Morning. The machine builders we supply keep asking for a bigger SCARA, a four-axis arm that bolts to a table inside their assembly and dispensing machines. They want 800 mm of reach and 10 kg on the tool, and I think we can sell 3,000 a year. It has to swing the full 10 kg through a quarter turn at full stretch in 0.8 s, every two seconds, lift it 180 mm in 0.3 s, and turn a tool of 0.25 kg m² through half a turn in 0.6 s. It must also press parts in with 200 N. I want at least 230° of swing at the shoulder and 270° at the elbow. When it picks up 10 kg at full stretch, the tool shouldn't sink more than 1.5 mm.

Their machines fix a few things. The table has four M8 threads on a 150 mm square, on a strip 200 mm wide, with a roof 700 mm above it. Their grippers clamp over 25 mm on a 20 mm round shaft, and need air and wires brought down its middle through 12 mm of clear hole. From the back of the robot to the forearm they want 15 signal wires, a network link and three air lines. Two people lift it in, so 24 kg at most. It works indoors, in dry air with ordinary dust. If the power fails the load stays where it is, and in the morning the arm knows its position without a homing run.

The controller is a separate job, in its own cabinet on 220 V single phase. The arm alone should cost us under $2,600 to make, bought parts included. We have mills, lathes, grinding, welding, a laser and a press brake, and the usual suppliers for castings, forgings, mouldings, extrusions, gears, coatings and circuit boards.

The designer's answer:

**What the swing asks of the two joints**

I start with the quarter turn at full stretch. In 0.8 s, half speeding up and half braking, it takes 4 × 1.57 / 0.8² = 9.8 rad/s². The payload gives 10 × 0.8² = 6.4 kg m². A forearm with its motors, say 11 kg centred 0.6 m out, gives 4 more, and the inner arm and shaft bring the total to about 12. The shoulder needs 118 N m, or 118 × √(0.8/2) = 75 N m averaged over the two-second cycle. The elbow must hold the forearm against the same swing: about 4.6 kg m² × 9.8 = 45 N m, 28 on average.

Strain-wave reducers with built-in crossed-roller bearings do this in little height. Size 25 at ratio 80 is good for 82 N m rated and 170 peak; size 20 at ratio 50 for 33 and 73. The circular spline is the output at J1, so the motor turns 81 times. At 75 % efficiency it gives 118 / 81 / 0.75 = 1.9 N m, and a little more for its own rotor. A 400 W motor, rated 1.27 N m, would average 1.2 and have no margin, so J1 gets 750 W and 2.39 N m. The elbow's 45 / 51 / 0.75 = 1.2 N m suits the 400 W motor.

The elbow motor could sit at the shoulder and drive through a belt. That would take about 1.1 kg off a 0.425 m radius, 0.2 kg m² out of 12, which doesn't pay for a belt. It stands on the elbow axis, shaft down, in the forearm. The J1 motor hangs under its reducer inside the base, which leaves the rear of the base for connectors.

**One shaft that lifts and turns**

A screw beside the shaft would need a carriage, a bearing and a guide, and at 50 mm offset the 200 N press would tilt that carriage with 10 N m. I take a hollow ball screw spline instead, 20 mm outside and 14 inside, with a rotary screw nut above and a rotary spline nut below. The price is that turning without lifting needs both motors.

Lifting 180 mm in 0.3 s means 8 m/s² and a top speed of 1.2 m/s. A 10 mm lead would need 8,000 rpm at the motor through 36 and 40 teeth, and the motor stops at 7,000. A 20 mm lead needs 4,000. The load and shaft, about 11 kg, take 11 × (8 + 9.8) = 200 N. The drive gives 380 N rated and 800 peak, which leaves 600 N for speeding up nut, pulleys and rotor.

The half turn asks for 34.9 rad/s² × 0.25 = 8.7 N m. One belt stage of 18 to 44 teeth would give 3.1 N m rated, which allows that turn only once in 0.6 × (8.7 / 3.1)² = 5 s. A single stage of 8.15 to 1 would need a wheel of 147 teeth, 234 mm across, in a forearm 136 mm wide. So there are two stages, 18 to 60 and 18 to 44, limited to 8 N m rated and 12 peak. The second belt then pulls 8 / 0.035 = 229 N, and is 15 mm wide where the others are 9.

The axes stand in line, at 0, 82.5, 171, 254 and 375 mm from the elbow: elbow, lift motor, roll motor, idler, shaft. The lift belt runs above the idler's plate, round its housing.

**Holding the load without power**

A brake of 2 N m under the lift motor holds 2 × 40/36 × 2π / 0.02 = 700 N at the shaft, against 108 N of load and shaft. That alone isn't enough: with the screw nut locked, the load can still wind the shaft down through it, with 108 × 0.02 / 2π = 0.34 N m. A second brake of the same kind sits on the idler shaft. J1 and J2 turn about upright axes, so gravity doesn't move them and they have none.

**An arm that mustn't twist**

With the elbow bent, 10 kg twists the inner arm with 37 N m. I make it a closed box with 4.5 mm walls, about 94 by 50 mm at the waist. Its torsion constant is about 1.1 × 10⁶ mm⁴, so twist lowers the tool by 0.2 mm. A plain channel with the same walls has about a two-hundredth of that constant; ribs would win back only part. Straight out, bending of the inner arm lowers the tool by about 0.45 mm.

A closed box leaves no way through for leads, so they go over the top in a 32 mm conduit that arches from the base to a swivel on the elbow axis. That takes room under the 700 mm roof, but no hollow reducers. Leads lie loose between base fitting and forearm clamp, so the elbow's twist spreads along the conduit.

**Castings, sheet and bar at 3,000 a year**

Base, inner arm and forearm frame are A356, gravity die cast. Milled from solid, the frame alone would start as a 14 kg block, which the cost aim rules out. Pressure casting would break the inner arm's sand core. The frame is an open tray with diagonal ribs and cast posts at the heights of the plates.

The covers are moulded in PC-ABS. Sheet parts are cut by laser, as the volume is thin for stamping dies. Pulleys are 7075 aluminium to keep their inertia down. The nut plate is milled and dowelled to the frame, so that both nuts share one axis. The cost aim also gives me one 400 W motor for three axes, one motor plate used twice, one brake used twice and one end washer used four times.

**Stops, position and service**

J1 stops where a buffered screw under the arm meets one of two in the base, at 81 mm radius, 1° beyond its range. J2 stops on a sleeved post 125 mm from the elbow. The sleeve overlaps the arm's flank by about 12.5 mm of height; on a post 8 mm shorter it would catch only 4.5 mm, close under the roof's rounded edge. The drives' peak torques press on them with 170 / 0.081 = 2,100 N and 73 / 0.125 = 584 N; that sleeves and screws bear this at teaching speed has still to be worked out. The controller must slow the axes before them.

The encoders are multi-turn and absolute, kept alive by four cells on the battery cover. A spare socket lets a new cell go in before an old one comes off.

The J1 motor enters the base from the rear and is screwed from above, before the reducer covers it. The elbow is built on the frame, set on the inner arm and screwed from below through a hatch. The idler goes in with both roll belts; then come the lift motor with its belt, the roll motor and the shaft with its nut. Jack screws tension the belts. The cover lifts off with the harness plugged in. The rear plate can stand 100 mm off with its leads connected.

**Against the brief**

- Reach 800 mm: met. Payload 10 kg: the joints' peak torques are met; J1's lasting torque isn't shown yet. The J1 bearing is to be confirmed with the reducer's supplier: at full reach it sees about 265 N m of tilt when lifting at the controller's limit of 12 m/s², and about 340 when the lift makes an emergency stop from 1.6 m/s in 60 mm. If that is too much, the lift's limits must come down or the reducer go up a size.
- Quarter turn in 0.8 s: met on peak torque, 118 against 170 N m. Lasting torque isn't shown: 75 against 82 rated is close on an estimated inertia, and a reducer's life goes by the cube of the torque over its turns, which gives 118. That life has to be worked out; if it falls short, J1 needs a larger reducer.
- Lift in 0.3 s: to be tested, with 600 N left for the rotating parts. Half turn in 0.6 s: met on torque, 8.7 against 12 N m; how well it settles is to be tested, as the tool's inertia at the motor, 0.25 / 8.15² = 0.0038 kg m², is over a hundred times the rotor's. The belts' stiffness must be worked out first.
- Pressing 200 N: met by the drive, 380 N rated; the controller holds it to 200.
- Swing: met, 264° against 230° and 300° against 270°. Stroke: met, 200 mm against 180.
- Sag of 1.5 mm: to be tested. The inner arm takes about 0.45 mm; bearings and forearm add to it, and their shares are to be calculated before release.
- Table: met, four 9 mm holes on 150 mm, foot 170 mm wide. Height: 590 mm over the conduit with the arm straight ahead. At 132° its ends stand 358 mm apart instead of 540, so the arch rises; its height there isn't known yet, and the conduit's length must be set to keep it under 700 mm.
- Shaft: met, 20 mm, 30 mm free for the clamp, 14 mm bore.
- Wires, network and air: met, with 15 wires, one Cat5e link and three tubes to the user panel. Dust: to be tested; both nuts are bought with seals, as there is no bellows.
- Mass: met, 20.5 kg against 24.
- Load held without power: met against gravity. J1 and J2 have no brakes, so an arm caught in mid-swing coasts until its shorted windings stop it. Whether the buyer can live with that is still to be asked; if not, both need brakes. No homing: met.
- 220 V single phase: met, with motors to suit.
- $2,600: not costed; suppliers' prices are needed before release. Shared motors, brakes and plates and the gravity dies serve it.

Weak spots remain. The hard stops won't survive a crash at full speed. A coasting arm can reach them, so before release both joints need stops that take full speed with 10 kg. That need is missed: the model has only stops for teaching speed. J1 would bring ½ × 12 × 7.0² = 290 J to its stop and J2 about ½ × 2 × 13.1² = 170 J, far too much for a sleeve wall of 2.5 mm. Dampers with a long stroke have to be worked out; the swing leaves them 17° a side at J1 and 15° at J2 beyond what the brief asks. Even spread over those 17°, the stop at J1 puts 4.6 × 82 = 380 N m on the elbow, whose reducer peaks at 73, so how the elbow gives way has to be settled with them. The arm's run-out from full speed will be measured on the first arm and given in the manual, so that the machine builders can place their guards by it. Changing the lift belt means taking out the panel bracket, the shaft unit and two motors. Fully lowered, the shaft bends at least 0.4 mm under 100 N sideways, which its given 20 mm diameter largely settles.

design.py (build123d, millimetres) builds the pieces and their assembly, and ends with product, the parts list, where each made piece names the folder of its shop programs. Its other words: bodies: what moves as one, the first standing still; joins: how the copies of a body hold; joints: a tree, each at 0 in the pose drawn; stops: copies that meet at the end of a range; couples: gears, screws, belts and cables; cables: drawn only; order: each copy with the way it comes from, and how far; show: about six seconds of the product at work; stands: false if it is held, hung or bolted down; mounted: what a wall, door or bench holds; yearly: how many are made in a year; spec: the ratings, loads, sizes and flows of such a product; drives: what moves each axis; tools: tool points with their payload; unit: two parts of one bought reducer or screw. Part 1 of 4:

FILE: design.py
"""Four-axis SCARA robot, 800 mm reach, 10 kg. In each link's own frame X points along the arm and Z is the height over the table."""
import functools
import math
from itertools import accumulate

from build123d import *


# ---- Axes
INNER_ARM, OUTER_ARM = 425, 375
J1_RANGE, J2_RANGE, J4_RANGE = 132, 150, 360
STROKE, LIFT_LEFT, LIFT_MARGIN = 200, 50, 2  # the collars meet the nuts one margin beyond each end of the stroke

# ---- Holes and castings
CLEAR = {3: 3.4, 4: 4.5, 5: 5.5, 6: 6.6, 8: 9}
PITCH = {3: 0.5, 4: 0.7, 5: 0.8, 6: 1, 8: 1.25}
TAP_DRILL = {3: 2.5, 4: 3.3, 5: 4.2, 6: 5, 8: 6.8}
STOCK, DRAFT, MOULD_DRAFT, LEAD_IN, SLIP = 1, 1.2, 0.55, 0.5, 0.02
CAST_FILLET = 2
EDGE_BREAK = 0.3  # on the castings' milled edges that a hand meets
PIN_D = 4  # ISO 2338 dowels, pressed into one piece and a slip fit in the other
MARK_D, MARK_H = 3, 3  # zero marks of J1 and J2
BASE_MARK, SHOULDER_MARK, ELBOW_MARK, FRAME_MARK = 61.5, 61.5, 49.5, 50.5

RING_H, REDUCER_H, RING_SCREWS, SPLINE_SCREWS, O_CORD = 26, 34, 12, 16, 1.5
J1_GEAR = dict(d=110, ring_pcd=102, race=89, spline_d=85, spline_pcd=77, cup=62, screw=4, hub=40, washer_pcd=29, shaft_end=25, flange_ring=74, spline_ring=66, ratio=80)
J2_GEAR = dict(d=90, ring_pcd=84, race=73, spline_d=70, spline_pcd=62, cup=50, screw=3, hub=34, washer_pcd=24, shaft_end=20, flange_ring=56, spline_ring=53, ratio=50)
BIG_MOTOR = dict(side=80, corner=104, pilot=70, pcd=90, screw=5, tapped=True, flange=8, body=76, length=98, shaft=19, reach=35, key=6, key_length=18, rotor=42)
SMALL_MOTOR = dict(side=60, corner=80, pilot=50, pcd=70, screw=5, tapped=False, flange=7, body=66, length=86, shaft=14, reach=30, key=5, key_length=16, rotor=30)
PILOT_H, SHOULDER_H, END_SCREW, END_THREAD, WASHER_T, O_GROOVE, SPLINE_THREAD, PLUG = 3, 3.5, 4, 12, 3, 1.2, 14, (10, 18, 10)
KEY_SEAT, KEY_HUB = {3: 1.8, 4: 2.5, 5: 3, 6: 3.5}, {3: 1.4, 4: 1.8, 5: 2.3, 6: 2.8}  # DIN 6885

# ---- Base
FOOT_FRONT, FOOT_HALF, FOOT_T, FOOT_CORNER, FOOT_PITCH, FOOT_HOLE_X = 67, 85, 10, 9, 150, 45
FOOT_HOLES = [(x, s * FOOT_PITCH / 2) for x in (FOOT_HOLE_X, FOOT_HOLE_X - FOOT_PITCH) for s in (1, -1)]
DOWEL_D, DOWEL_HOLES = 6, [(FOOT_HOLE_X, 55), (FOOT_HOLE_X, -55)]
FOOT_SEAT_W, FOOT_SEAT, SOLE_RELIEF = 20, 9, 0.5  # seats of the four bolts; the base stands on its two wings
BASE_R, BASE_REAR, BASE_TOP, BASE_BOSS_R, BASE_BOSS_TOP = 62, -140, 166, 58.5, 168.5
BASE_CREASE = (124, 119, 103)  # heights at the front, half way back and at the rear
BASE_WAIST_R = 58.5
BASE_ROOM_R, BASE_FLOOR, BASE_ROOM_CORNERS = 54.5, 5.5, (10, 5)
J1_MOTOR_FACE = BASE_TOP - 10
J1_MOTOR_SEAT_D, J1_MOTOR_SCREW_SEAT, J1_MOTOR_SCREW_BORE = 107, BASE_TOP - 5.5, 9.5
CONDUIT_X, CONDUIT_D, CONDUIT_BORE, CONDUIT_THREAD = -115, 32, 27, 32
J1_STOP_R, STOP_HEAD, BUFFER_D, J1_BUFFER_H, J1_OVERTRAVEL = 81, 13, 18, 5, 1
J1_STOP_ANGLE = J1_RANGE + J1_OVERTRAVEL + 2 * math.degrees(math.asin((STOP_HEAD + BUFFER_D) / 4 / J1_STOP_R))
J1_STOPS = [(J1_STOP_R * math.cos(math.radians(J1_STOP_ANGLE)), s * J1_STOP_R * math.sin(math.radians(J1_STOP_ANGLE))) for s in (1, -1)]
BASE_ACCESSORY = [(x, y) for x in (-100, -120) for y in (50, -50)]
REAR_SCREWS = [(y, z) for y in (57, -57) for z in (5.5, 160.5)]

# ---- Inner arm
ARM_BOTTOM, ARM_SHOULDER_R, ARM_ELBOW_R, ARM_FLANK_R, ARM_ELBOW_TOP = 172.5, 62, 51, 2600, 225.5
ARM_ROOF = [(-70, 226, 6), (0, 232, 10), (70, 231.5, 12), (160, 229.5, 14), (250, 226.5, 12), (330, 223.5, 10), (410, 222, 9), (490, 221, 9)]  # x, crown, drop at the shoulder's radius
ARM_EDGE, ARM_SCREW_BORE = 1.5, 8
ARM_WALL, ARM_RIB, ARM_MOUTH_R, ARM_STOP_BOSS = 4.5, 4, 57, (18, 193)  # a closed box, open under the shoulder
ARM_SEAT = BASE_TOP + REDUCER_H
ARM_LIP, ARM_RING_R, ARM_GREASE_R, ARM_SCREW_SEAT = ARM_SEAT - 3, 45, 32.5, ARM_SEAT + 23
ELBOW_SEAT = 223
ELBOW_SLAB, ELBOW_SLAB_D, ELBOW_GREASE = ELBOW_SEAT - 10, 72, ELBOW_SEAT - 4
ARM_PLATE_D, ARM_PLATE_T, ARM_PLATE_SEAT, ARM_HATCH_D, ARM_HATCH_TOP = 95, 1.5, ARM_BOTTOM + 3.5, 80, ARM_BOTTOM + 10  # the way to the J2 screws
ARM_PLATE_SCREWS = [(INNER_ARM + x, y) for x in (31, -31) for y in (31, -31)]

# ---- Outer arm: each station of its outline, from the rear corner to the nose
SEAM = 298
OUTLINE = [(-63, 30), (-35, 48.5), (0, 60), (45, 66.5), (110, 68), (190, 67), (260, 63.5), (320, 57.5), (375, 48), (405, 36), (422, 19), (428, 0)]
NOSE_STATION = 8
COVER_CREASE_Z = [376, 376, 376, 375, 372, 366, 359, 352, 344, 339, 336, 335]
COVER_CREASE_IN = [2, 2, 2, 2.5, 2.5, 2.5, 2.5, 2.5, 2.5, 3, 3, 3]
COVER_LEAN_Z, COVER_LEAN_IN = 430, [20, 20, 20, 21, 22, 22, 21, 19, 16, 14, 13, 13]
COVER_ROOF = [(-70, 420, 4), (0, 420.5, 6), (70, 420, 12), (140, 416, 18), (210, 407.5, 20), (280, 395.5, 25), (350, 378.5, 32), (395, 362, 36), (435, 344, 38)]  # x, crown, drop 75 aside
SPINE_H, SPINE_HALVES, SPINE_FLANK = 2, (18, 17, 15, 13, 11, 10), (12, 8)  # the ridge from the plinth to the turret: half its width at each station; run and fall of its flanks
COVER_WALL, TURRET_TOP, TURRET_R, TURRET_NECK, TURRET_FOOT, TURRET_FOOT_R, TURRET_HOLE = 3, 396, 32, 387, 346, 41, 43
COVER_EDGE, TURRET_BLEND, PLINTH_BLEND = 3, 5, 2
COVER_CORNER, COVER_BOSS_ROOTS = COVER_WALL / 2, (1.5, 1)  # inside radii: under the tops of turret and plinth; of the rear and the front screw bosses
PLINTH_TOP, PLINTH_FOOT, PLINTH_R, PLINTH_FRONT, PLINTH_REAR_R, PLINTH_REAR = 423.5, 402, 42, 100, 39, -3
WINDOW_R, WINDOW_END_R, WINDOW_ENDS = 27, 32, [(PLINTH_REAR, 0), (PLINTH_FRONT + 3, 0)]
PANEL_SCREWS = [(x, y) for x in (16, 48, 80) for y in (32, -32)]
FRAME_CREASE_Z = [248, 248, 248, 251, 255, 262, 268, 276, 283, 286, 287, 288]
FRAME_CREASE_IN = [2, 2, 2, 2, 2, 1.5, 1.5, 1, 0.7, 0.5, 0.5, 0.5]
FRAME_LEAN_Z, FRAME_LEAN_IN = 220, [12, 12, 12, 13, 14, 14, 13, 11, 7, 6, 6, 6]
FRAME_BOTTOM, FRAME_BELLY = 229, [(55, 229), (150, 232.5), (230, 237.5), (310, 244), (375, 250.5), (440, 258)]
FRAME_WALL, FRAME_RIB = 4, 4
FRAME_BRACES = [(256, [((38, 24), (70, 70)), ((55, 70), (125, 0))]), (264, [((125, 0), (195, 70)), ((125, 70), (195, 0)), ((195, 0), (250, 70))])]  # height and left half of the diagonal ribs against twist
NOSE_BOTTOM, NOSE_R, NOSE_ROOT, NOSE_ROOT_RADII, NOSE_ROOT_BACK = 226, 40, 258, (50, 43), 5
PADS, PAD_Y, PAD_LENGTH, PAD_WIDTH, PAD_PITCH = [(194, 232.5), (270, 237.5)], 40, 36, 12, 20  # x and height of each pair
STOP_POST_X, STOP_POST_D, STOP_POST_BOTTOM, STOP_POST_SEAT = 125, BUFFER_D, 204, 230
STOP_POST_GRIP, STOP_POST_FLANGE, STOP_BOSS_TOP = 18, 2, 254
J2_BUFFER_H = STOP_POST_SEAT - STOP_POST_FLANGE - STOP_POST_BOTTOM
COVER_SCREWS = [(x, s * y) for x, y in ((14, 54), (313, 50.5)) for s in (1, -1)]
COVER_SCREW_SEAT, COVER_SCREW_BORE, SCALLOP_W, SCALLOP_TOPS = SEAM - 5, 7.5, 9.5, (247, 274)
COVER_RIB_X, COVER_RIB, COVER_BOSS_D, COVER_BOSS_WAY, COVER_BOSS_SLOT, COVER_TAB = (40, 130, 290), 1.4, 10.6, 6.6, 3.6, 3
INSERT_KNURL, INSERT_HOLE, INSERT_H, INSERT_SEAT = 6.3, 5.6, 8, SEAM + 35  # heat-set insert M4
J2_FLANGE = ELBOW_SEAT + REDUCER_H
J2_MOTOR_FACE = J2_FLANGE + 10
J2_PAD_D, BRACKET_SEAT, BRACKET_SCREWS = 90, 274, [(-50, 13), (-50, -13)]
SPLINE_COVER_STEP, SPLINE_COVER_BOTTOM, SPLINE_COVER_NECK_R, SPLINE_COVER_FLAT, SPLINE_COVER_WALL = 212, 195, 23, 35, 2
SPLINE_COVER_CORNER, SPLINE_POCKET_CORNER = SPLINE_COVER_WALL / 2, 0.7  # inside corners; those of the pockets clear the screws' heads
SPLINE_POCKET_W, SPLINE_COVER_SCREWS = 7, [(0, 34.5), (0, -34.5), (-34.5, 0)]

# ---- Ball screw spline 2020 and its rotary nuts: catalogue pilot and flange
SHAFT_D, SHAFT_BORE, SHAFT_LENGTH, SHAFT_END, LEAD = 20, 14, 400, 107, 20
COLLAR_D, COLLAR_H, TOOL_LENGTH, COLLAR_SLIT, COLLAR_SCREW_X, COLLAR_SCREW_SEAT, COLLAR_SCREW_BORE, COLLAR_PCD = 40, 10, 30, 1.5, 14, 5, 7.5, 31
NUT_D, NUT_PILOT_D, NUT_PILOT_H, NUT_FLANGE_D, NUT_FLANGE_T, NUT_PCD, NUT_PULLEY_PCD, NUT_CLOCK = 43.5, 56, 15, 72, 6, 64, 33, 15
TRACK_D, TRACK_OUT, TRACK_START, TRACK_TURNS, SPLINE_LENGTH, TOOL_FLAT, TOOL_FLAT_Z = 3.2, 0.7, 127, 13, 292, 10, 15
NUT_THREAD, SPLINE_SEAT, SPLINE_NUT_BOTTOM, SPLINE_NUT_TOP = 10, 236, 199, 259
SCREW_NUT_BOTTOM, SCREW_NUT_TOP = 297, 345

# ---- Belt drives, HTD 5M
BELT_PITCH, BELT_BACK, PITCH_LINE, GROOVE_DEPTH, GROOVE_R, TOOTH_R, FLANK_ANGLE, BELT_PLAY = 5, 1.7, 0.57, 2.2, 1.6, 0.45, 6, 1
MODULE = BELT_PITCH / math.pi
LIFT_TEETH, FIRST_TEETH, SECOND_TEETH = (36, 40), (18, 60), (18, 44)
LIFT_BELT, FIRST_BELT, SECOND_BELT = 775, 375, 400
NARROW_BELT, WIDE_BELT = 9, 15
LIFT_Z, FIRST_Z, SECOND_Z = 291, 273, 254
NARROW_PULLEY, WIDE_PULLEY = NARROW_BELT + 2 * BELT_PLAY, WIDE_BELT + 2 * BELT_PLAY
PULLEY_FLANGE_T, PULLEY_PRESS, PULLEY_HUB_D, END_WASHER_D = 2, 0.08, 24, 34
IDLER_POST_TOP, IDLER_PLATE_T = 285.5, 4  # the idler's plate lies under the J3 belt, which lifts off over the idler
IDLER_SEAT = IDLER_POST_TOP + IDLER_PLATE_T
IDLER_SHOULDER = 2  # the lower bearing's shoulder in the housing lies this far above the plate
BEARING, IDLER_BEARING_Z, IDLER_TOP, SHAFT_CLIP, BORE_CLIP = (12, 28, 8), (IDLER_SEAT + IDLER_SHOULDER, IDLER_SEAT + 32), 332, (11.5, 16, 1), (29.4, 24, 1.2)  # 6001; DIN 471 and 472
IDLER_BORE, IDLER_PRESS, IDLER_KEY, IDLER_KEY_LENGTH, IDLER_KEY_Z, IDLER_WINDOW_D, IDLER_WINDOW_PCD, IDLER_RECESS = 14, 0.04, 5, 10, 277, 20, 56, (80, 2)
JOURNAL_D = BEARING[0] + 0.005  # k5
SPACER_H = IDLER_BEARING_Z[1] - IDLER_BEARING_Z[0] - BEARING[2]
SPACER, INNER_SPACER = (BEARING[1] - 4, BEARING[1] - 0.2, SPACER_H), (BEARING[0] + 0.2, BEARING[0] + 4, SPACER_H)
NUT_PULLEY_BORE, SPLINE_PULLEY, SCREW_PULLEY = SHAFT_D + 2, (SECOND_TEETH[1], WIDE_PULLEY, SPLINE_NUT_TOP - SECOND_Z), (LIFT_TEETH[1], NARROW_PULLEY, LIFT_Z + NARROW_PULLEY - SCREW_NUT_BOTTOM)  # teeth, width, recess
IDLER_HOUSING_D, IDLER_FLANGE_T, IDLER_PILOT, IDLER_SCREW_PCD = 46, 7, (29, 3), 38


def centres(teeth, length):
    """Centre distance of two pulleys under a belt of that length."""
    free = length - BELT_PITCH * sum(teeth) / 2
    return round((free + math.sqrt(free ** 2 - 2 * (MODULE * (teeth[1] - teeth[0])) ** 2)) / 4, 1)


def tip_r(teeth):
    return MODULE * teeth / 2 - PITCH_LINE


J3_MOTOR_X = OUTER_ARM - centres(LIFT_TEETH, LIFT_BELT)
IDLER_X = OUTER_ARM - centres(SECOND_TEETH, SECOND_BELT)
J4_MOTOR_X = IDLER_X - centres(FIRST_TEETH, FIRST_BELT)

# ---- Plates and posts in the outer arm
POST_TOP, POST_D, PLATE_T, NUT_PLATE_T, SLOT_TRAVEL = 305, 9, 5, 14, 6
MOTOR_FACE = POST_TOP + PLATE_T
MOTOR_PLATE, IDLER_PLATE = (64, 114), [(-27, 58), (-9, 58), (37, 53), (37, 30), (53, 8)]
MOTOR_SLOTS = [(x, y) for x in (22, -22) for y in (51, -51)]
IDLER_SLOTS = [(x, s * y) for x, y in ((28, 48), (-18, 53)) for s in (1, -1)]
MOTOR_POSTS, IDLER_POSTS = [(c + x, y) for c in (J3_MOTOR_X, J4_MOTOR_X) for x, y in MOTOR_SLOTS], [(IDLER_X + x, y) for x, y in IDLER_SLOTS]
NUT_POSTS, NUT_PINS, NUT_PIN_LENGTH = [(42, 0), (-40, 43), (-40, -43)], [(-23, 42), (-23, -42)], 16
BELT_ROOM_D, BELT_ROOM_FLOOR = 75, SECOND_Z - 1  # the front post is milled back, clear of the second J4 belt
JACK_T, JACK_GAP, JACK_FOOT, JACK_WIDTH, JACK_Y, JACK_TOE, JACK_HEIGHT, JACK_RISE, JACK_LENGTH = 4, 2, 13, 12, 51, 5.5, 20, 14, 10
MOTOR_JACK_SEAT, IDLER_JACK_SEAT, IDLER_JACK_D = POST_TOP + PLATE_T / 2 - JACK_RISE, IDLER_POST_TOP + IDLER_PLATE_T / 2 - JACK_RISE, 14
MOTOR_JACKS = [(x + MOTOR_PLATE[0] / 2 + JACK_FOOT, y) for x in (J3_MOTOR_X, J4_MOTOR_X) for y in (JACK_Y, -JACK_Y)]  # one on each side of the belt
IDLER_JACKS = [(IDLER_X + IDLER_PLATE[-1][0] + JACK_FOOT, 0)]  # on the belt's line
NUT_PLATE = [(-57, 27), (-46, 49), (-27, 48), (14, 38.5), (34, 22), (47, 4)]
BRAKE_D, BRAKE_H, BRAKE_MAGNET, BRAKE_BORE, BRAKE_PCD, BRAKE_SQUARE, BRAKE_PILOT_H = 56, 23, 14, 35, 50, 22, 2
BRAKE_HUB_AT, BRAKE_HUB_H, BRAKE_DISC_AT, HUB_PROUD = 15, 10, 17, 1  # each hub stands proud of its shaft, so that the end screw clamps it
STUB_D, STUB_KEY, STUB_KEY_LENGTH, STUB_THREAD = 10, 3, 8, 9  # the idler shaft's upper end, for the J4 brake
STUB_ROOT = IDLER_TOP + BRAKE_HUB_AT
STUB_TOP = STUB_ROOT + BRAKE_HUB_H - HUB_PROUD
STUB_KEY_Z = (STUB_ROOT + STUB_TOP) / 2
J3_BRAKE_SEAT = MOTOR_FACE - SMALL_MOTOR["reach"] - HUB_PROUD - BRAKE_HUB_AT
YOKE, YOKE_LEG, YOKE_FLOOR, YOKE_PIN_LENGTH = (60, 86), 8, 6, 10  # the channel that hangs the J3 brake under its motor
YOKE_PINS = [(0, s * (YOKE[1] - YOKE_LEG) / 2) for s in (1, -1)]
YOKE_SCREWS = [(x, y) for x in (14, -14) for _, y in YOKE_PINS]
GYRO_X, GYRO_BOARD, GYRO_HOLES, GYRO_PLUG = -62, (36, 52), [(11, 21), (11, -21)], (-13, 0)
BOARD_T, BOARD_CORNER, BOARD_STANDOFF = 1.6, 2, 6
WASHER, LUG_T, LOCK_WASHER = (4.3, 9, 0.8), 0.8, (4.3, 8, 0.5)  # ISO 7089, DIN 6798
CLINCH_HOLE, CLINCH_NUT, CLINCH_POST_D = 5.4, (7.9, 2, 0.9), 4.2  # self-clinching M4 nut: body, its height and its shank; M3 standoff

# ---- User panel and conduit fittings
SHEET_T, PANEL_T = 2, 1.5
PANEL_TOP = PLINTH_TOP - COVER_WALL  # the panel lies under the rim of the cover's window
PANEL_INSET = COVER_WALL + 0.5  # its edge clears the round inside the plinth
PANEL_SEAT, PANEL_FIXINGS = PANEL_TOP - PANEL_T, [(31, 21), (31, -21)]
BRACKET_T, BEND_R, BRACKET_HEEL, BRACKET_LEG_X, BRACKET_TIP, BRACKET_NECK, BRACKET_HALF = 4, 4, -57, -37, 88, 18, 36.5
BRACKET_EYE, BRACKET_FORK, BRACKET_EARTH_Z = 45, 38, 366
CLAMP_Z, CLAMP_H, CLAMP_BORE, CLAMP_D, CLAMP_SCREW, CLAMP_THREAD = 388, 12, 26.5, 33, 6, 10  # holds the harness under the swivel
FITTING_R, BASE_FITTING_H, SWIVEL_R, SWIVEL_H, ELBOW_RISE, ELBOW_BEND, ELBOW_ANGLE, ELBOW_MOUTH = 24, 37, 18, 18, 19, 36, 45, 28
ELBOW_BLOCK, ELBOW_BLOCK_X, ELBOW_BLOCK_Z, ELBOW_BLOCK_CORNER = (22, 37, 13), 7.5, 24, 6
ARCH_RISE, ARCH_TOP = 310, (165, 574)
SWIVEL_RACE, BASE_INSERT = 8, (6, 18)
LAMP_AT, LAMP_D, LAMP_H, LAMP_BEZEL, LAMP_THREAD = (49, 0), 18, 21, (20, 7), 12
BUTTON_AT, BUTTON_THREAD = (48, -19), 8
PANEL_AIR, AIR_TUBES, AIR_THREAD, AIR_FLATS, AIR_DEPTH = [(115, 19), (115, -19), (117, 0)], (6, 6, 4), 11, 13, 17
DSUB, DSUB_FLANGE, DSUB_CUT_OUT, DSUB_PITCH, DSUB_NOSE, DSUB_DEPTH, DSUB_CONTACTS = (24.6, 7.9), (39.2, 12.5, 4), (28.8, 11.4), 33.3, 6, 10, (2.77, 2.84)  # DIN 41652, 15 pins, mounted from behind
JACK_POST = (3, 5, 4.5, 6, 3.5)  # takes the D-sub plug's locking screw: thread, flats, height, stud, depth
NETWORK, NETWORK_BEZEL, NETWORK_MOUTH, NETWORK_PITCH, NETWORK_DEPTH = (16, 16), (20, 21, 2), (12, 9, 13), 27, 14  # RJ45, mounted from the front
PANEL_DSUB, PANEL_NETWORK = (78, 20, 0), (84, -4, 0)

# ---- Rear plate, seen from behind
REAR_DSUB, REAR_NETWORK, REAR_AIR, REAR_AIR_TURNS = (-20, 134, 90), (-41, 134, 90), [(-41, 94), (-11, 94), (-26, 104)], (150, 120, 120)
BATTERY_AT, BATTERY_COVER, BATTERY_COVER_T, BATTERY_WINDOW, BATTERY_SCREWS = (30, 122), (46, 68), 2.5, (36, 42), [(16, 28), (-16, -28)]
CELL_D, CELL_LENGTH, TONGUE_T, TONGUE_LENGTH, TONGUE_DRAFT, TIE_W, CELL_TIE_AT, SPARE_TIE_AT, SPARE_SOCKET = 14.5, 50.5, 1.6, 65, 0.5, 4, 24, 61, (8, 5, 12)
GLAND_PLATE_AT, GLAND_PLATE, GLAND_PLATE_CORNER, GLAND_WINDOW, GLAND_SCREWS = (14, 46), (78, 80), 12, (54, 70), [(34, 33), (-34, -33)]
GLANDS, GLAND_THREAD, GLAND_FLATS, GLAND_H, LEAD_D = [(8, -18), (8, 18)], 25, 30, 26, (15, 10)  # power cable, signal cable
CONNECTOR, CONNECTOR_AT, CONNECTOR_DEPTH, CONNECTOR_SCREWS = (36, 42, 24), (8, -13), 26, [(-27, 38), (1, 38)]  # on the gland plate, in line with the power cable; screws: height and depth
POWER_PLUG_H, POWER_PLUG_NOSE, POWER_PLUG_SCREWS = 14, (30, 26, 8), [(0, 17), (0, -17)]
ANGLE_TOE, ANGLE_HEEL, ANGLE_EDGES, ANGLE_BEND_R, ANGLE_SCREWS = -25.5, CONNECTOR_AT[0] - CONNECTOR[0] / 2, (-32, 26, 6), 2, [(-20, y) for y in (20, 2, -16)]  # the connector's bracket; edges: lower, upper, upper at its tip
ANGLE_DEPTH = CONNECTOR_DEPTH + CONNECTOR[2]
CELL_BOARD_AT, CELL_BOARD, CELL_BOARD_HOLES, EARTH_AT = (-34.5, 50), (42, 60), [(0, 19), (0, -19)], (48, 50)
SERVICE_LOOP = 100  # the leads in the base are long enough for the rear plate to stand this far off
SIGNAL_PLUG, GYRO_LINE_PLUG, ENCODER_PLUGS, CELL_PLUGS = (8, 0), (-12, 0), [(x, y) for y in (-9.5, 9.5) for x in (11, -11)], [(x, 26) for x in (-16, -8, 8, 16, 0)]

UP = (Align.CENTER, Align.CENTER, Align.MIN)
DOWN = (Align.CENTER, Align.CENTER, Align.MAX)
CUT = Mode.SUBTRACT


def lean(height, angle=DRAFT):
    return height * math.tan(math.radians(angle))


def circle_of(pcd, count, start=0, at=(0, 0)):
    turns = [math.radians(start + 360 * k / count) for k in range(count)]
    return [(at[0] + pcd / 2 * math.cos(a), at[1] + pcd / 2 * math.sin(a)) for a in turns]


def shifted(spots, by):
    return [(x + by[0], y + by[1]) for x, y in spots]


def rounds(spots, d, z0, z1, mode=Mode.ADD):
    """Cylinders from z0 to z1."""
    with Locations(*[(x, y, min(z0, z1)) for x, y in spots]):
        Cylinder(d / 2, abs(z1 - z0), align=UP, mode=mode)


def bosses(spots, d, tip, root, mode=Mode.ADD, angle=DRAFT):
    """Drafted bosses or cored holes, d across at their tip."""
    radii = (d / 2, d / 2 + lean(abs(tip - root), angle))
    with Locations(*[(x, y, min(tip, root)) for x, y in spots]):
        Cone(*(radii if tip < root else radii[::-1]), abs(tip - root), align=UP, mode=mode)


def ribs(runs, thick, tip, root, mode=Mode.ADD, angle=1):
    """Drafted ribs, each from one point to another, that thick at their tip."""
    grow, solids = lean(abs(tip - root), angle), []
    for a, b in runs:
        run = Vector(*b) - Vector(*a)
        place = Pos((a[0] + b[0]) / 2, (a[1] + b[1]) / 2) * Rot(0, 0, math.degrees(math.atan2(run.Y, run.X)))
        solids.append(Solid.make_loft([place * Pos(0, 0, z) * Wire.make_rect(run.length + 2 * g, thick + 2 * g) for z, g in ((tip, 0), (root, grow))], True))
    add(solids, mode=mode)


def to_wall(spots):
    """Runs from each boss out to the nearest wall."""
    return [((x, y), (x, math.copysign(72, y)) if y else (x + 12, 0)) for x, y in spots]


def turned(profile, mode=Mode.ADD, at=(0, 0)):
    """Revolves a list of (radius, z) about the upright through at."""
    section = Face(Wire.make_polygon([(at[0] + r, at[1], z) for r, z in profile]))
    revolve(section, Axis((*at, 0), (0, 0, 1)), mode=mode)


def lead_in(d, z, way, at=(0, 0), size=LEAD_IN, mode=CUT):
    """Chamfers the mouth of a bore at height z; way is the side that it opens to."""
    turned([(0, z), (d / 2 + size, z), (d / 2, z - way * size), (0, z - way * size)], mode, at)


def countersunk(spots, d, z, way):
    """Breaks the mouths of holes."""
    for at in spots:
        lead_in(d, z, way, at, EDGE_BREAK)


def tap_depths(size, depth):
    """How deep the tap and the drill's full diameter go for a blind thread."""
    return depth, depth + math.ceil(2 * PITCH[size])


def tapped(spots, size, depth, plane, mode=CUT):
    """Blind tapped holes under a plane: the thread, and the drilled hole with its point."""
    r, drilled = TAP_DRILL[size] / 2, tap_depths(size, depth)[1]
    section = Face(Wire.make_polygon([(0, 0, 0), (size / 2, 0, 0), (size / 2, 0, -depth), (r, 0, -depth), (r, 0, -drilled), (0, 0, -drilled - lean(r, 20))]))
    hole = Solid.revolve(section, 360, Axis.Z)
    add([plane * Pos(x, y) * hole for x, y in spots], mode=mode)


def reamed(spots, d, depth, plane, mode=CUT):
    """Blind dowel holes under a plane: the reamed length, and the drilled hole with its point."""
    r, drilled = d / 2 - 0.1, depth + 1
    section = Face(Wire.make_polygon([(0, 0, 0), (d / 2, 0, 0), (d / 2, 0, -depth), (r, 0, -depth), (r, 0, -drilled), (0, 0, -drilled - lean(r, 20))]))
    hole = Solid.revolve(section, 360, Axis.Z)
    add([plane * Pos(x, y) * hole for x, y in spots], mode=mode)


def under(z):
    """The plane at height z that looks down; its y is the piece's -y."""
    return Plane((0, 0, z), (1, 0, 0), (0, 0, -1))


def slab(z0, z1, x0=-600, x1=600, mode=CUT):
    with Locations(((x0 + x1) / 2, 0, z0)):
        Box(x1 - x0, 400, z1 - z0, align=UP, mode=mode)


def roof_of(builder):
    return max(builder.faces(), key=lambda face: face.normal_at().Z)


def outline_of(solid, plane):
    """The outer edges of the largest face that lies in a plane."""
    faces = [face for face in solid.faces().filter_by(plane) if abs(plane.to_local_coords(face.center()).Z) < 0.001]
    return max(faces, key=lambda face: face.area).outer_wire()


def vault(rows, half, lower=0):
    """All that lies under a crowned roof."""
    sections = []
    for x, crown, drop in rows:
        eaves = crown - lower - drop
        corners = [(x, half, eaves), (x, half, 100), (x, -half, 100), (x, -half, eaves)]
        sections.append(Wire([Edge.make_bezier(corners[3], (x, 0, eaves + 2 * drop), corners[0]), *(Edge.make_line(p, q) for p, q in zip(corners, corners[1:]))]))
    return Solid.make_loft(sections)


def stadium(rear, rear_r, front, front_r, z):
    """Two circles on the X axis and their tangents."""
    s = (rear_r - front_r) / (front - rear)
    a, b = [(x + r * s, r * math.sqrt(1 - s * s), z) for x, r in ((rear, rear_r), (front, front_r))]
    far = lambda p: (p[0], -p[1], z)
    return Wire([Edge.make_line(a, b), Edge.make_three_point_arc(b, (front + front_r, 0, z), far(b)), Edge.make_line(far(b), far(a)), Edge.make_three_point_arc(far(a), (rear - rear_r, 0, z), a)])


# ================================================================ Base
def base_ring(front_r, rear_half, heights):
    """The base's outline, round in front, at three heights: front, half way and rear."""
    rear = BASE_REAR - 4
    side = lambda s: [(0, s * front_r, heights[0]), (rear / 2, s * (front_r + rear_half) / 2, heights[1]), (rear, s * rear_half, heights[2])]
    left, right = side(1), side(-1)
    return Wire([Edge.make_three_point_arc(right[0], (front_r, 0, heights[0]), left[0]), Edge.make_spline(left, parameters=[0, 1, 2]), Edge.make_line(left[2], right[2]), Edge.make_spline(right[::-1], parameters=[0, 1, 2])])


@functools.cache
def base_body():
    """The outside of the base as cast, with stock on sole, top and rear."""
    rear, top, reach = BASE_REAR - STOCK, BASE_TOP + STOCK, FOOT_HALF + 5
    with BuildPart() as foot:
        with BuildSketch(Plane.XY.offset(-STOCK)) as plan:
            with Locations((rear, 0)):
                Rectangle(FOOT_FRONT + 1 - rear, 2 * FOOT_HALF, align=(Align.MIN, Align.CENTER))
            chamfer(plan.vertices(), FOOT_CORNER - 2)
            fillet(plan.vertices(), FOOT_CORNER - 2)
        extrude(amount=FOOT_T + 5)
        section = lambda y, draft: Wire.make_polygon([(x, y, z) for x, z in ((rear - 1, -5), (FOOT_FRONT + 0.5 - draft, -5), (FOOT_FRONT + 0.5 - draft, FOOT_T + 1.2 - draft), (rear - 1, FOOT_T + 1.2 - draft))])
        add(Solid.make_loft([section(-reach, lean(reach, 1)), section(0, 0), section(reach, lean(reach, 1))], True), mode=Mode.INTERSECT)  # it draws out sideways
        for x, y in FOOT_HOLES:
            with BuildSketch(Pos(x, y, FOOT_SEAT) * Rot(-math.copysign(1, y), 0, 0 if y > 0 else 180)):
                Circle(FOOT_SEAT_W / 2)
                Trapezoid(FOOT_SEAT_W + 1, FOOT_SEAT_W, 88.5, rotation=180, align=(Align.CENTER, Align.MAX))
            extrude(amount=5, mode=CUT)
    with BuildPart() as body:
        add(Solid.make_loft([base_ring(BASE_R - 0.5, BASE_R, [4] * 3), base_ring(BASE_WAIST_R, BASE_R - 0.8, [z - 8 for z in BASE_CREASE]),
                             base_ring(BASE_R, BASE_R, BASE_CREASE), base_ring(BASE_R, BASE_R, [top] * 3)], True))
        slab(0, 200, rear - 10, rear)
        bosses([(0, 0)], 2 * (BASE_BOSS_R + STOCK), BASE_BOSS_TOP + STOCK, top, angle=3)
        add(foot.part)
        fillet([e for e in body.edges(Select.NEW) if e.center().X > rear + 1], CAST_FILLET)
    return body.part


@functools.cache
def base_room():
    """The hollow of the base, drawn out to the rear.."""
    rear, front = BASE_REAR - 30, BASE_ROOM_R + 5
    grow = lean(front - rear, 1)
    with BuildPart() as room:
        extrude(Face(stadium(rear - 80, BASE_ROOM_R + lean(80 - rear, 1), 0, BASE_ROOM_R, 0)), BASE_TOP, dir=(0, 0, 1))
        with BuildSketch(Plane.XZ):
            Polygon((rear, BASE_FLOOR - 1), (front, BASE_FLOOR - 1 + grow), (front, J1_MOTOR_FACE - 3), (rear, J1_MOTOR_FACE - 3 + grow), align=None)
        extrude(amount=FOOT_HALF, both=True, mode=Mode.INTERSECT)
        for way, radius in zip((-1, 1), BASE_ROOM_CORNERS):
            fillet([e for e in max(room.faces(), key=lambda f: way * f.normal_at().Z).edges() if e.center().X > rear + 1], radius)
    return room.part


def base_seat_core():
    """Cores the reducer's recess and the motor's pilot from above.."""
    with BuildPart() as core:
        bosses([(0, 0)], J1_GEAR["d"] - 2 * STOCK - 0.4, BASE_TOP + STOCK, BASE_TOP + 30, angle=3)
        bosses([(0, 0)], BIG_MOTOR["pilot"] - 2 * STOCK - 1, J1_MOTOR_FACE - 4, BASE_TOP + 1, angle=2)
    return core.part


@functools.cache
def base_casting():
    with BuildPart() as casting:
        add(base_body())
        add(base_room(), mode=CUT)
        add(base_seat_core(), mode=CUT)
    return casting.part


BASE_FACES = {"sole": Plane.XY, "deck": Plane.XY.offset(BASE_TOP), "boss": Plane.XY.offset(BASE_BOSS_TOP), "rear": Plane.YZ.offset(BASE_REAR)}


def base_faced():
    """The casting with its sole, rear, deck and boss milled."""
    with BuildPart() as faced:
        add(base_casting())
        slab(-5, 0)
        slab(-5, 200, BASE_REAR - 10, BASE_REAR)
        slab(BASE_BOSS_TOP, 200)
        with BuildSketch(BASE_FACES["deck"]):
            Rectangle(400, 200)
            Circle(BASE_BOSS_R, mode=CUT)
            Circle(J1_GEAR["d"] / 2)
        extrude(amount=10, mode=CUT)
    return faced.part


def make_base():
    gear, motor, axis = J1_GEAR, BIG_MOTOR, [(0, 0)]
    with BuildPart() as base:
        add(base_faced())
        chamfer([edge for name in ("deck", "boss", "rear") for edge in outline_of(base.part, BASE_FACES[name]).edges()], EDGE_BREAK)
        Box(400, 2 * BASE_R, SOLE_RELIEF, align=UP, mode=CUT)
        lead_in(gear["d"], BASE_BOSS_TOP, 1)
        rounds(axis, motor["pilot"], J1_MOTOR_FACE - 5, BASE_TOP, CUT)
        rounds(axis, J1_MOTOR_SEAT_D, J1_MOTOR_FACE - 10, J1_MOTOR_FACE, CUT)
        lead_in(motor["pilot"], J1_MOTOR_FACE, -1)
        o_groove(gear["flange_ring"], BASE_TOP)
        rounds(circle_of(gear["ring_pcd"], RING_SCREWS), gear["screw"], J1_MOTOR_FACE - 1, BASE_TOP, CUT)
        rounds(circle_of(motor["pcd"], 4, 45), CLEAR[motor["screw"]], J1_MOTOR_FACE - 1, BASE_TOP, CUT)  # the motor is screwed from above, under the reducer
        rounds(circle_of(motor["pcd"], 4, 45), J1_MOTOR_SCREW_BORE, J1_MOTOR_SCREW_SEAT, BASE_TOP, CUT)
        rounds(J1_STOPS, 8, J1_MOTOR_FACE - 8, BASE_TOP, CUT)
        tapped(BASE_ACCESSORY, 4, 6, Plane.XY.offset(BASE_TOP))
        countersunk(BASE_ACCESSORY, 4, BASE_TOP, 1)
        rounds([(CONDUIT_X, 0)], CONDUIT_THREAD, J1_MOTOR_FACE - 3, BASE_TOP, CUT)
        rounds([(0, BASE_MARK)], MARK_D, BASE_TOP - MARK_H, BASE_TOP, CUT)
        rounds(FOOT_HOLES, CLEAR[8], 0, FOOT_T + 2, CUT)
        rounds(DOWEL_HOLES, DOWEL_D, 0, FOOT_T + 2, CUT)
        for x, y in FOOT_HOLES:  # the bolt holes' upper edges are broken
            turned([(0, FOOT_SEAT - EDGE_BREAK), (CLEAR[8] / 2, FOOT_SEAT - EDGE_BREAK), (CLEAR[8] / 2 + 2 * EDGE_BREAK, FOOT_SEAT + EDGE_BREAK), (0, FOOT_SEAT + EDGE_BREAK)], CUT, (x, y))
        tapped([(-y, z) for y, z in REAR_SCREWS], 4, 10, Plane((BASE_REAR, 0, 0), (0, -1, 0), (-1, 0, 0)))
    return base.part


# ================================================================ Inner arm
def arm_ring(inset, z):
    """Shoulder and elbow circles joined by two hollow flanks."""
    a, b = ARM_FLANK_R + ARM_SHOULDER_R, ARM_FLANK_R + ARM_ELBOW_R
    x = (a * a - b * b + INNER_ARM ** 2) / (2 * INNER_ARM)
    centre, r = Vector(x, math.sqrt(a * a - x * x), z), ARM_FLANK_R + inset
    left = [centre + (Vector(to, 0, z) - centre).normalized() * r for to in (0, x, INNER_ARM)]
    right = [Vector(p.X, -p.Y, z) for p in left[::-1]]
    arc = Edge.make_three_point_arc
    return Wire([arc(*left), arc(left[2], (INNER_ARM + ARM_ELBOW_R - inset, 0, z), right[0]), arc(*right), arc(right[2], (inset - ARM_SHOULDER_R, 0, z), left[0])])


def arm_skin(wall):
    low, high = ARM_BOTTOM - bool(wall), 240
    with BuildPart() as skin:
        add(Solid.make_loft([arm_ring(wall, low), arm_ring(wall + lean(high - low), high)], True))
        add(vault([(x, crown, drop * 1.25) for x, crown, drop in ARM_ROOF], ARM_SHOULDER_R * math.sqrt(1.25), wall * 1.1), mode=Mode.INTERSECT)
        fillet(roof_of(skin).edges(), CAST_FILLET)
    return skin.part


@functools.cache
def arm_body():
    """The outside of the inner arm as cast, with stock on the elbow's seat."""
    elbow, high = [(INNER_ARM, 0)], 240
    with BuildPart() as body:
        add(arm_skin(0))
        bosses(elbow, 2 * ARM_ELBOW_R - 4, ARM_ELBOW_TOP + STOCK, ELBOW_SLAB, angle=2)
        bosses(elbow, J2_GEAR["spline_d"] - 2 * STOCK - 0.4, ELBOW_SEAT + STOCK, high, CUT, 3)
        bosses(elbow, J2_GEAR["cup"] - 1, ELBOW_GREASE, high, CUT, 5)
    return body.part


@functools.cache
def arm_core(prints=1):
    """The sand core that hollows the box, with a print under each joint.."""
    elbow, shoulder, low, high = [(INNER_ARM, 0)], [(0, 0)], ARM_BOTTOM - 2, 240
    with BuildPart() as webs:
        bosses(shoulder, 2 * ARM_RING_R, ARM_LIP - STOCK, high)
        ribs(zip(circle_of(2 * ARM_RING_R - 4, 8), [(J1_STOP_R, 0), (62, 62)] + circle_of(2 * ARM_SHOULDER_R + 4, 8)[2:-1] + [(62, -62)]), ARM_RIB, ARM_SEAT, high)
        bosses(shoulder, J1_GEAR["spline_d"] - 2 * STOCK - 0.4, ARM_SEAT - STOCK, ARM_LIP - 2, CUT, 3)
        bosses(shoulder, 2 * ARM_GREASE_R - 2, high + 1, ARM_LIP - 2, CUT)
        ribs([((ARM_MOUTH_R + 2, 0), (J1_STOP_R - 1, 0))], ARM_RIB, low, high)
        ribs([((J1_STOP_R, 70), (J1_STOP_R, -70))], ARM_RIB, ARM_STOP_BOSS[1] - 3, low)  # takes the blow on the stop into the walls
        bosses([(J1_STOP_R, 0)], *ARM_STOP_BOSS, low, angle=2)
        bosses(elbow, ELBOW_SLAB_D + 2, ELBOW_SLAB - STOCK, high, angle=5)
        rounds(elbow, 2 * ARM_ELBOW_R + 2, low, ARM_HATCH_TOP)
    with BuildPart() as core:
        add(arm_skin(ARM_WALL))
        slab(low, ARM_BOTTOM + ARM_WALL)
        rounds(shoulder, 2 * ARM_MOUTH_R, ARM_BOTTOM - prints, ARM_BOTTOM + ARM_WALL + 1)
        add(webs.part, mode=CUT)
        rounds(elbow, ARM_HATCH_D, ARM_BOTTOM - prints, ARM_HATCH_TOP + 1)
    return core.part


def arm_roof(arm):
    return max(arm.faces().filter_by_position(Axis.Z, ARM_ELBOW_TOP - 2, 240), key=lambda face: face.area)


def make_inner_arm():
    elbow, shoulder = [(INNER_ARM, 0)], [(0, 0)]
    with BuildPart() as arm:
        add(arm_body())
        add(arm_core(), mode=CUT)
        with BuildPart(mode=CUT):  # the chamfer that takes off the parting flash
            slab(ARM_BOTTOM - 1, ARM_BOTTOM + ARM_EDGE + 1, mode=Mode.ADD)
            add(Solid.make_loft([arm_ring(ARM_EDGE + 2, ARM_BOTTOM - 2), arm_ring(-2, ARM_BOTTOM + ARM_EDGE + 2)], True), mode=CUT)
        rounds(shoulder, 2 * ARM_RING_R + 2, ARM_LIP - 3, ARM_LIP, CUT)
        rounds(shoulder, J1_GEAR["spline_d"], ARM_LIP, ARM_SEAT, CUT)
        lead_in(J1_GEAR["spline_d"], ARM_LIP, -1)
        spots = circle_of(J1_GEAR["spline_pcd"], SPLINE_SCREWS)
        rounds(spots, CLEAR[4], ARM_SEAT, 240, CUT)
        rounds(spots, ARM_SCREW_BORE, ARM_SCREW_SEAT, 240, CUT)
        chamfer([edge for mouth in arm_roof(arm).inner_wires() for edge in mouth.edges()], EDGE_BREAK)
        slab(ARM_ELBOW_TOP, 240, INNER_ARM - ARM_ELBOW_R - 2)
        rounds(elbow, J2_GEAR["spline_d"], ELBOW_SEAT, 240, CUT)
        lead_in(J2_GEAR["spline_d"], ARM_ELBOW_TOP, 1, elbow[0])
        rounds(elbow, ELBOW_SLAB_D + 6, ELBOW_SLAB - 3, ELBOW_SLAB, CUT)
        rounds(circle_of(J2_GEAR["spline_pcd"], SPLINE_SCREWS, at=elbow[0]), CLEAR[3], ELBOW_SLAB, ELBOW_SEAT, CUT)
        o_groove(J2_GEAR["spline_ring"], ELBOW_SEAT, at=elbow[0])
        rounds(elbow, ARM_PLATE_D + 1, ARM_BOTTOM - 1, ARM_PLATE_SEAT, CUT)
        countersunk(shoulder, 2 * ARM_MOUTH_R, ARM_BOTTOM, -1)
        countersunk(elbow, ARM_PLATE_D + 1, ARM_BOTTOM, -1)
        chamfer(outline_of(arm.part, Plane.XY.offset(ARM_ELBOW_TOP)).edges(), EDGE_BREAK)
        rounds(ARM_PLATE_SCREWS, 3, ARM_PLATE_SEAT, ARM_HATCH_TOP, CUT)
        tapped([(J1_STOP_R, 0)], 8, 14, under(ARM_BOTTOM))
        rounds([(0, SHOULDER_MARK)], MARK_D, ARM_BOTTOM, ARM_BOTTOM + MARK_H, CUT)
        rounds([(INNER_ARM, ELBOW_MARK)], MARK_D, ARM_ELBOW_TOP - MARK_H, ARM_ELBOW_TOP, CUT)
    return arm.part


# ================================================================ Outer arm: frame and covers
def outer_ring(insets, heights, wall=0):
    """The outer arm's outline, drawn in and raised station by station."""
    flat = [Vector(x, y) for x, y in OUTLINE] + [Vector(x, -y) for x, y in OUTLINE[-2::-1]]
    knots = [0, *accumulate((b - a).length for a, b in zip(flat, flat[1:]))]
    seam, points = Edge.make_spline(flat, parameters=knots), []
    for k, (inset, z) in enumerate(zip(insets, heights)):
        t = Vector(seam.geom_adaptor().DN(knots[k], 1)).normalized()
        inward = Vector(1, (t.Y - 1) / t.X) if k == 0 else Vector(t.Y, -t.X)
        points.append(flat[k] + inward * (inset + wall) + Vector(0, 0, z))
    points += [Vector(p.X, -p.Y, p.Z) for p in points[-2::-1]]
    curve, breaks = Edge.make_spline(points, parameters=knots), [points[k] for k in (0, NOSE_STATION, -NOSE_STATION - 1, -1)]
    return Wire([*[curve.trim(a, b) for a, b in zip(breaks, breaks[1:])], Edge.make_line(points[-1], points[0])])


def level(value):
    return [value] * len(OUTLINE)


def frame_skin(wall):
    with BuildPart() as skin:
        add(Solid.make_loft([outer_ring(FRAME_LEAN_IN, level(FRAME_LEAN_Z), wall), outer_ring(FRAME_CREASE_IN, FRAME_CREASE_Z, wall), outer_ring(level(0), level(SEAM + bool(wall) * 8), wall)], True))
        with BuildSketch(Plane.XZ):
            with BuildLine():
                belly = [(x, z + wall) for x, z in FRAME_BELLY]
                Spline(belly, tangents=[(1, 0), (1, 0.12)])
                Polyline(belly[-1], (belly[-1][0], 200), (-80, 200), (-80, FRAME_BOTTOM + wall), belly[0])
            make_face()
        extrude(amount=80, both=True, mode=CUT)
        tip = SPLINE_SEAT + STOCK if wall else NOSE_BOTTOM - STOCK
        share = (tip - NOSE_BOTTOM) / (NOSE_ROOT - NOSE_BOTTOM)
        with BuildSketch(Plane.XY.offset(tip)):
            with Locations((OUTER_ARM - NOSE_ROOT_BACK * share, 0)):
                Ellipse(*[NOSE_R + (r - NOSE_R) * share - wall for r in NOSE_ROOT_RADII] if wall else (NOSE_R + 0.01, NOSE_R))
        with BuildSketch(Plane.XY.offset(NOSE_ROOT + wall)):
            with Locations((OUTER_ARM - NOSE_ROOT_BACK, 0)):
                Ellipse(*[r - wall for r in NOSE_ROOT_RADII])
        loft()
    return skin.part


def pad_holes(x):
    return [(x + dx, y) for dx in (PAD_PITCH / 2, -PAD_PITCH / 2) for y in (PAD_Y, -PAD_Y)]


@functools.cache
def frame_casting():
    low = FRAME_LEAN_Z
    posts, pins = MOTOR_POSTS + shifted(NUT_POSTS, (OUTER_ARM, 0)), shifted(NUT_PINS, (OUTER_ARM, 0))
    with BuildPart() as fittings:
        bosses([(0, 0)], J2_GEAR["d"] + 2 * FRAME_WALL, J2_FLANGE + FRAME_WALL, low)
        bosses([(0, 0)], J2_PAD_D, J2_MOTOR_FACE + STOCK, J2_FLANGE, angle=3)
        ribs([((0, 72), (0, -72))], 46, J2_FLANGE - 12, low)
        bosses(BRACKET_SCREWS, POST_D, BRACKET_SEAT + STOCK, low, angle=1)
        ribs([((x + 8, y), (x - 20, y)) for x, y in BRACKET_SCREWS], FRAME_RIB + 2, J2_FLANGE + 1, low)
        bosses(posts + pins, POST_D + 0.6, SEAM - 1, low, angle=1)
        ribs(to_wall(posts + pins), POST_D - 1, SEAM - 2, low)
        for spots, top in ((MOTOR_JACKS, MOTOR_JACK_SEAT), (IDLER_POSTS, IDLER_POST_TOP)):
            bosses(spots, POST_D, top + STOCK, low, angle=1)
            ribs(to_wall(spots), FRAME_WALL + 1, top - 2, low)
        bosses(IDLER_JACKS, IDLER_JACK_D, IDLER_JACK_SEAT + STOCK, low, angle=2)
        ribs([((x - 36, 0), (x + 12, 0)) for x, y in IDLER_JACKS], FRAME_WALL + 1, FIRST_Z - 8, low)
        bosses(COVER_SCREWS, SCALLOP_W + 4.5, SEAM, low)
        ribs(to_wall(COVER_SCREWS), SCALLOP_W + 4, SEAM - 12, low, angle=DRAFT)
        for x, z in PADS:
            ribs([((x - PAD_LENGTH / 2 + 3, y), (x + PAD_LENGTH / 2 - 3, y)) for y in (PAD_Y, -PAD_Y)], 8, z + 13, low)
        bosses([(STOP_POST_X, 0)], STOP_POST_D, STOP_BOSS_TOP, low, angle=2)
        for top, runs in FRAME_BRACES:
            ribs([[(x, side * y) for x, y in run] for run in runs for side in (1, -1)], FRAME_RIB, top, low)
    with BuildPart() as room:
        add(frame_skin(FRAME_WALL))
        add(fittings.part, mode=CUT)
    with BuildPart() as casting:
        add(frame_skin(0))
        for x, z in PADS:
            with BuildSketch(Plane.XY.offset(z - STOCK)):
                with Locations((x, PAD_Y), (x, -PAD_Y)):
                    SlotOverall(PAD_LENGTH, PAD_WIDTH)
            extrude(amount=6, taper=-5)
        bosses([(STOP_POST_X, 0)], STOP_POST_D + 1, STOP_POST_SEAT - STOCK, STOP_POST_SEAT + 4, angle=5)
        bosses([(0, 0)], J2_GEAR["d"] - 2 * STOCK - 1.6, J2_FLANGE - STOCK, low, CUT, 1.5)
        bosses([(0, 0)], SMALL_MOTOR["pilot"] - 2 * STOCK - 0.6, J2_MOTOR_FACE + 2, J2_FLANGE - 2, CUT, 2)
        for (x, y), top in zip(COVER_SCREWS, [z for z in SCALLOP_TOPS for _ in "ab"]):
            with BuildSketch(Plane.XY.offset(top)):
                with Locations((x, y + math.copysign(10, y))):
                    SlotCenterToCenter(20, SCALLOP_W, rotation=90)
            extrude(amount=low - top, taper=-DRAFT, mode=CUT)
        bosses(COVER_SCREWS, COVER_SCREW_BORE, COVER_SCREW_SEAT, low, CUT, 1.1)
        add(room.part, mode=CUT)
        bosses(posts + pins, POST_D, POST_TOP + STOCK, SEAM - 1.5, angle=2)
    return casting.part

def make_frame():
    elbow, nose, gear = [(0, 0)], [(OUTER_ARM, 0)], J2_GEAR
    nut_posts, pins = shifted(NUT_POSTS, nose[0]), shifted(NUT_PINS, nose[0])
    with BuildPart() as frame:
        add(frame_casting())
        with BuildPart(mode=CUT):  # milled and drilled from below
            rounds(nose, 2 * NOSE_R + 6, NOSE_BOTTOM - 2, NOSE_BOTTOM)
            rounds(elbow, gear["d"], FRAME_BOTTOM - 1, J2_FLANGE)
            lead_in(gear["d"], FRAME_BOTTOM, -1, mode=Mode.ADD)
            rounds(elbow, SMALL_MOTOR["pilot"], J2_FLANGE, J2_MOTOR_FACE + 1)
            rounds(circle_of(gear["ring_pcd"], RING_SCREWS), gear["screw"], J2_FLANGE, J2_MOTOR_FACE + 1)
            rounds(nose, NUT_PILOT_D, NOSE_BOTTOM, SPLINE_SEAT + 2)
            rounds(circle_of(NUT_PCD, 6, NUT_CLOCK, nose[0]), 4, NOSE_BOTTOM, SPLINE_SEAT + 1)
            rounds([(OUTER_ARM + x, y) for x, y in SPLINE_COVER_SCREWS], 3, NOSE_BOTTOM, SPLINE_SEAT + 1)
            rounds(COVER_SCREWS, CLEAR[4], COVER_SCREW_SEAT - 1, SEAM + 1)
            rounds([(STOP_POST_X, 0)], STOP_POST_D + 2, STOP_POST_SEAT - 2, STOP_POST_SEAT)
            rounds([(0, FRAME_MARK)], MARK_D, FRAME_BOTTOM - 1, FRAME_BOTTOM + MARK_H)
            tapped([(STOP_POST_X, 0)], 8, 14, under(STOP_POST_SEAT), Mode.ADD)
            for x, z in PADS:
                with Locations((x, PAD_Y, z), (x, -PAD_Y, z)):
                    Box(PAD_LENGTH + 2, PAD_WIDTH + 2, 2, align=DOWN)
                tapped(pad_holes(x), 4, 7, under(z), Mode.ADD)
        with BuildPart(mode=CUT):  # milled and drilled from above
            rounds(elbow, J2_PAD_D + 1, J2_MOTOR_FACE, J2_MOTOR_FACE + 2)
            rounds(circle_of(SMALL_MOTOR["pcd"], 4, 45), SMALL_MOTOR["screw"], J2_FLANGE - 0.5, J2_MOTOR_FACE)
            tapped(BRACKET_SCREWS, 4, 8, Plane.XY.offset(BRACKET_SEAT), Mode.ADD)
            rounds(BRACKET_SCREWS, POST_D + 1, BRACKET_SEAT, BRACKET_SEAT + 2)
            rounds(nose, NUT_FLANGE_D + 1, SPLINE_SEAT, SPLINE_NUT_TOP)
            lead_in(NUT_PILOT_D, SPLINE_SEAT, 1, nose[0], mode=Mode.ADD)
            lead_in(SMALL_MOTOR["pilot"], J2_MOTOR_FACE, 1, mode=Mode.ADD)
            rounds(MOTOR_POSTS + nut_posts + pins, POST_D + 1, POST_TOP, POST_TOP + 2)
            for spots, z, d in ((IDLER_POSTS, IDLER_POST_TOP, POST_D), (MOTOR_JACKS, MOTOR_JACK_SEAT, POST_D), (IDLER_JACKS, IDLER_JACK_SEAT, IDLER_JACK_D)):
                rounds(spots, d + 1, z, z + 2)
            for spots, z in ((MOTOR_POSTS, POST_TOP), (IDLER_POSTS, IDLER_POST_TOP), (MOTOR_JACKS, MOTOR_JACK_SEAT), (IDLER_JACKS, IDLER_JACK_SEAT)):
                tapped(spots, 4, 10, Plane.XY.offset(z), Mode.ADD)
            tapped(nut_posts, 5, 13, Plane.XY.offset(POST_TOP), Mode.ADD)
            reamed(pins, PIN_D, NUT_PIN_LENGTH / 2, Plane.XY.offset(POST_TOP), Mode.ADD)
        rounds(nose, BELT_ROOM_D, BELT_ROOM_FLOOR, POST_TOP + 2, CUT)
        pads = [face for face in frame.faces().filter_by(Plane.XY) if any(abs(face.center().Z - z) < 0.001 for x, z in PADS)]
        chamfer([edge for pad in pads for edge in pad.edges()] + outline_of(frame.part, Plane.XY.offset(STOP_POST_SEAT)).edges(), EDGE_BREAK)
        countersunk([(0, FRAME_MARK)], MARK_D, FRAME_BOTTOM, -1)
    return frame.part


def spine(wall):
    (run, fall), sections = SPINE_FLANK, []
    for (x, crown, _), half in zip(COVER_ROOF[2:], SPINE_HALVES):
        top, y = crown + SPINE_H - wall * 1.05, half - wall / 3
        sections.append(Wire.make_polygon([(x, y, top), (x, y + run, top - fall), (x, -y - run, top - fall), (x, -y, top)]))
    return Solid.make_loft(sections)


def cover_skin(wall):
    with BuildPart() as skin:
        add(Solid.make_loft([outer_ring(level(0), level(SEAM - bool(wall)), wall), outer_ring(COVER_CREASE_IN, COVER_CREASE_Z, wall), outer_ring(COVER_LEAN_IN, level(COVER_LEAN_Z), wall * 1.05)], True))
        if wall:  # the two rear corners are round inside
            fillet([e for e in skin.edges() if e.center().X < 0 and e.bounding_box().size.Z > 40 and e.bounding_box().size.X < 30], wall)
        add(vault(COVER_ROOF, 75, wall * 1.05), mode=Mode.INTERSECT)
        eaves = roof_of(skin).edges()
        turned([(0, TURRET_FOOT), (TURRET_FOOT_R - wall, TURRET_FOOT), (TURRET_R + 0.5 - wall, TURRET_NECK), (TURRET_R - wall, TURRET_TOP - wall), (0, TURRET_TOP - wall)], at=(OUTER_ARM, 0))
        fillet(skin.edges(Select.NEW), TURRET_BLEND)
        fillet([e for e in skin.edges() if any((e.center() - edge.center()).length < 0.01 for edge in eaves)], COVER_EDGE - wall / 2)
        add(Solid.make_loft([stadium(PLINTH_REAR, PLINTH_REAR_R + 5 - wall, PLINTH_FRONT + 12, PLINTH_R + 8 - wall, PLINTH_FOOT - wall / 2),
                             stadium(PLINTH_REAR, PLINTH_REAR_R - wall * 0.7, PLINTH_FRONT, PLINTH_R - wall * 0.7, PLINTH_TOP - wall)], True))
        fillet(skin.edges(Select.NEW), PLINTH_BLEND)
        add(spine(wall))
    return skin.part


def window():
    """The opening over the user panel; it passes over the conduit's fitting, so that the cover lifts off with the harness plugged in."""
    with BuildSketch() as opening:
        add(Face(stadium(PLINTH_REAR, WINDOW_R, PLINTH_FRONT, WINDOW_R, 0)))
        with Locations(*WINDOW_ENDS):
            Circle(WINDOW_END_R)
    return opening.sketch


def half_width(x):
    """Half the outer arm's width at the seam."""
    return max(v.Y for v in outer_ring(level(0), level(0)).intersect(Plane.YZ.offset(x)).vertices())
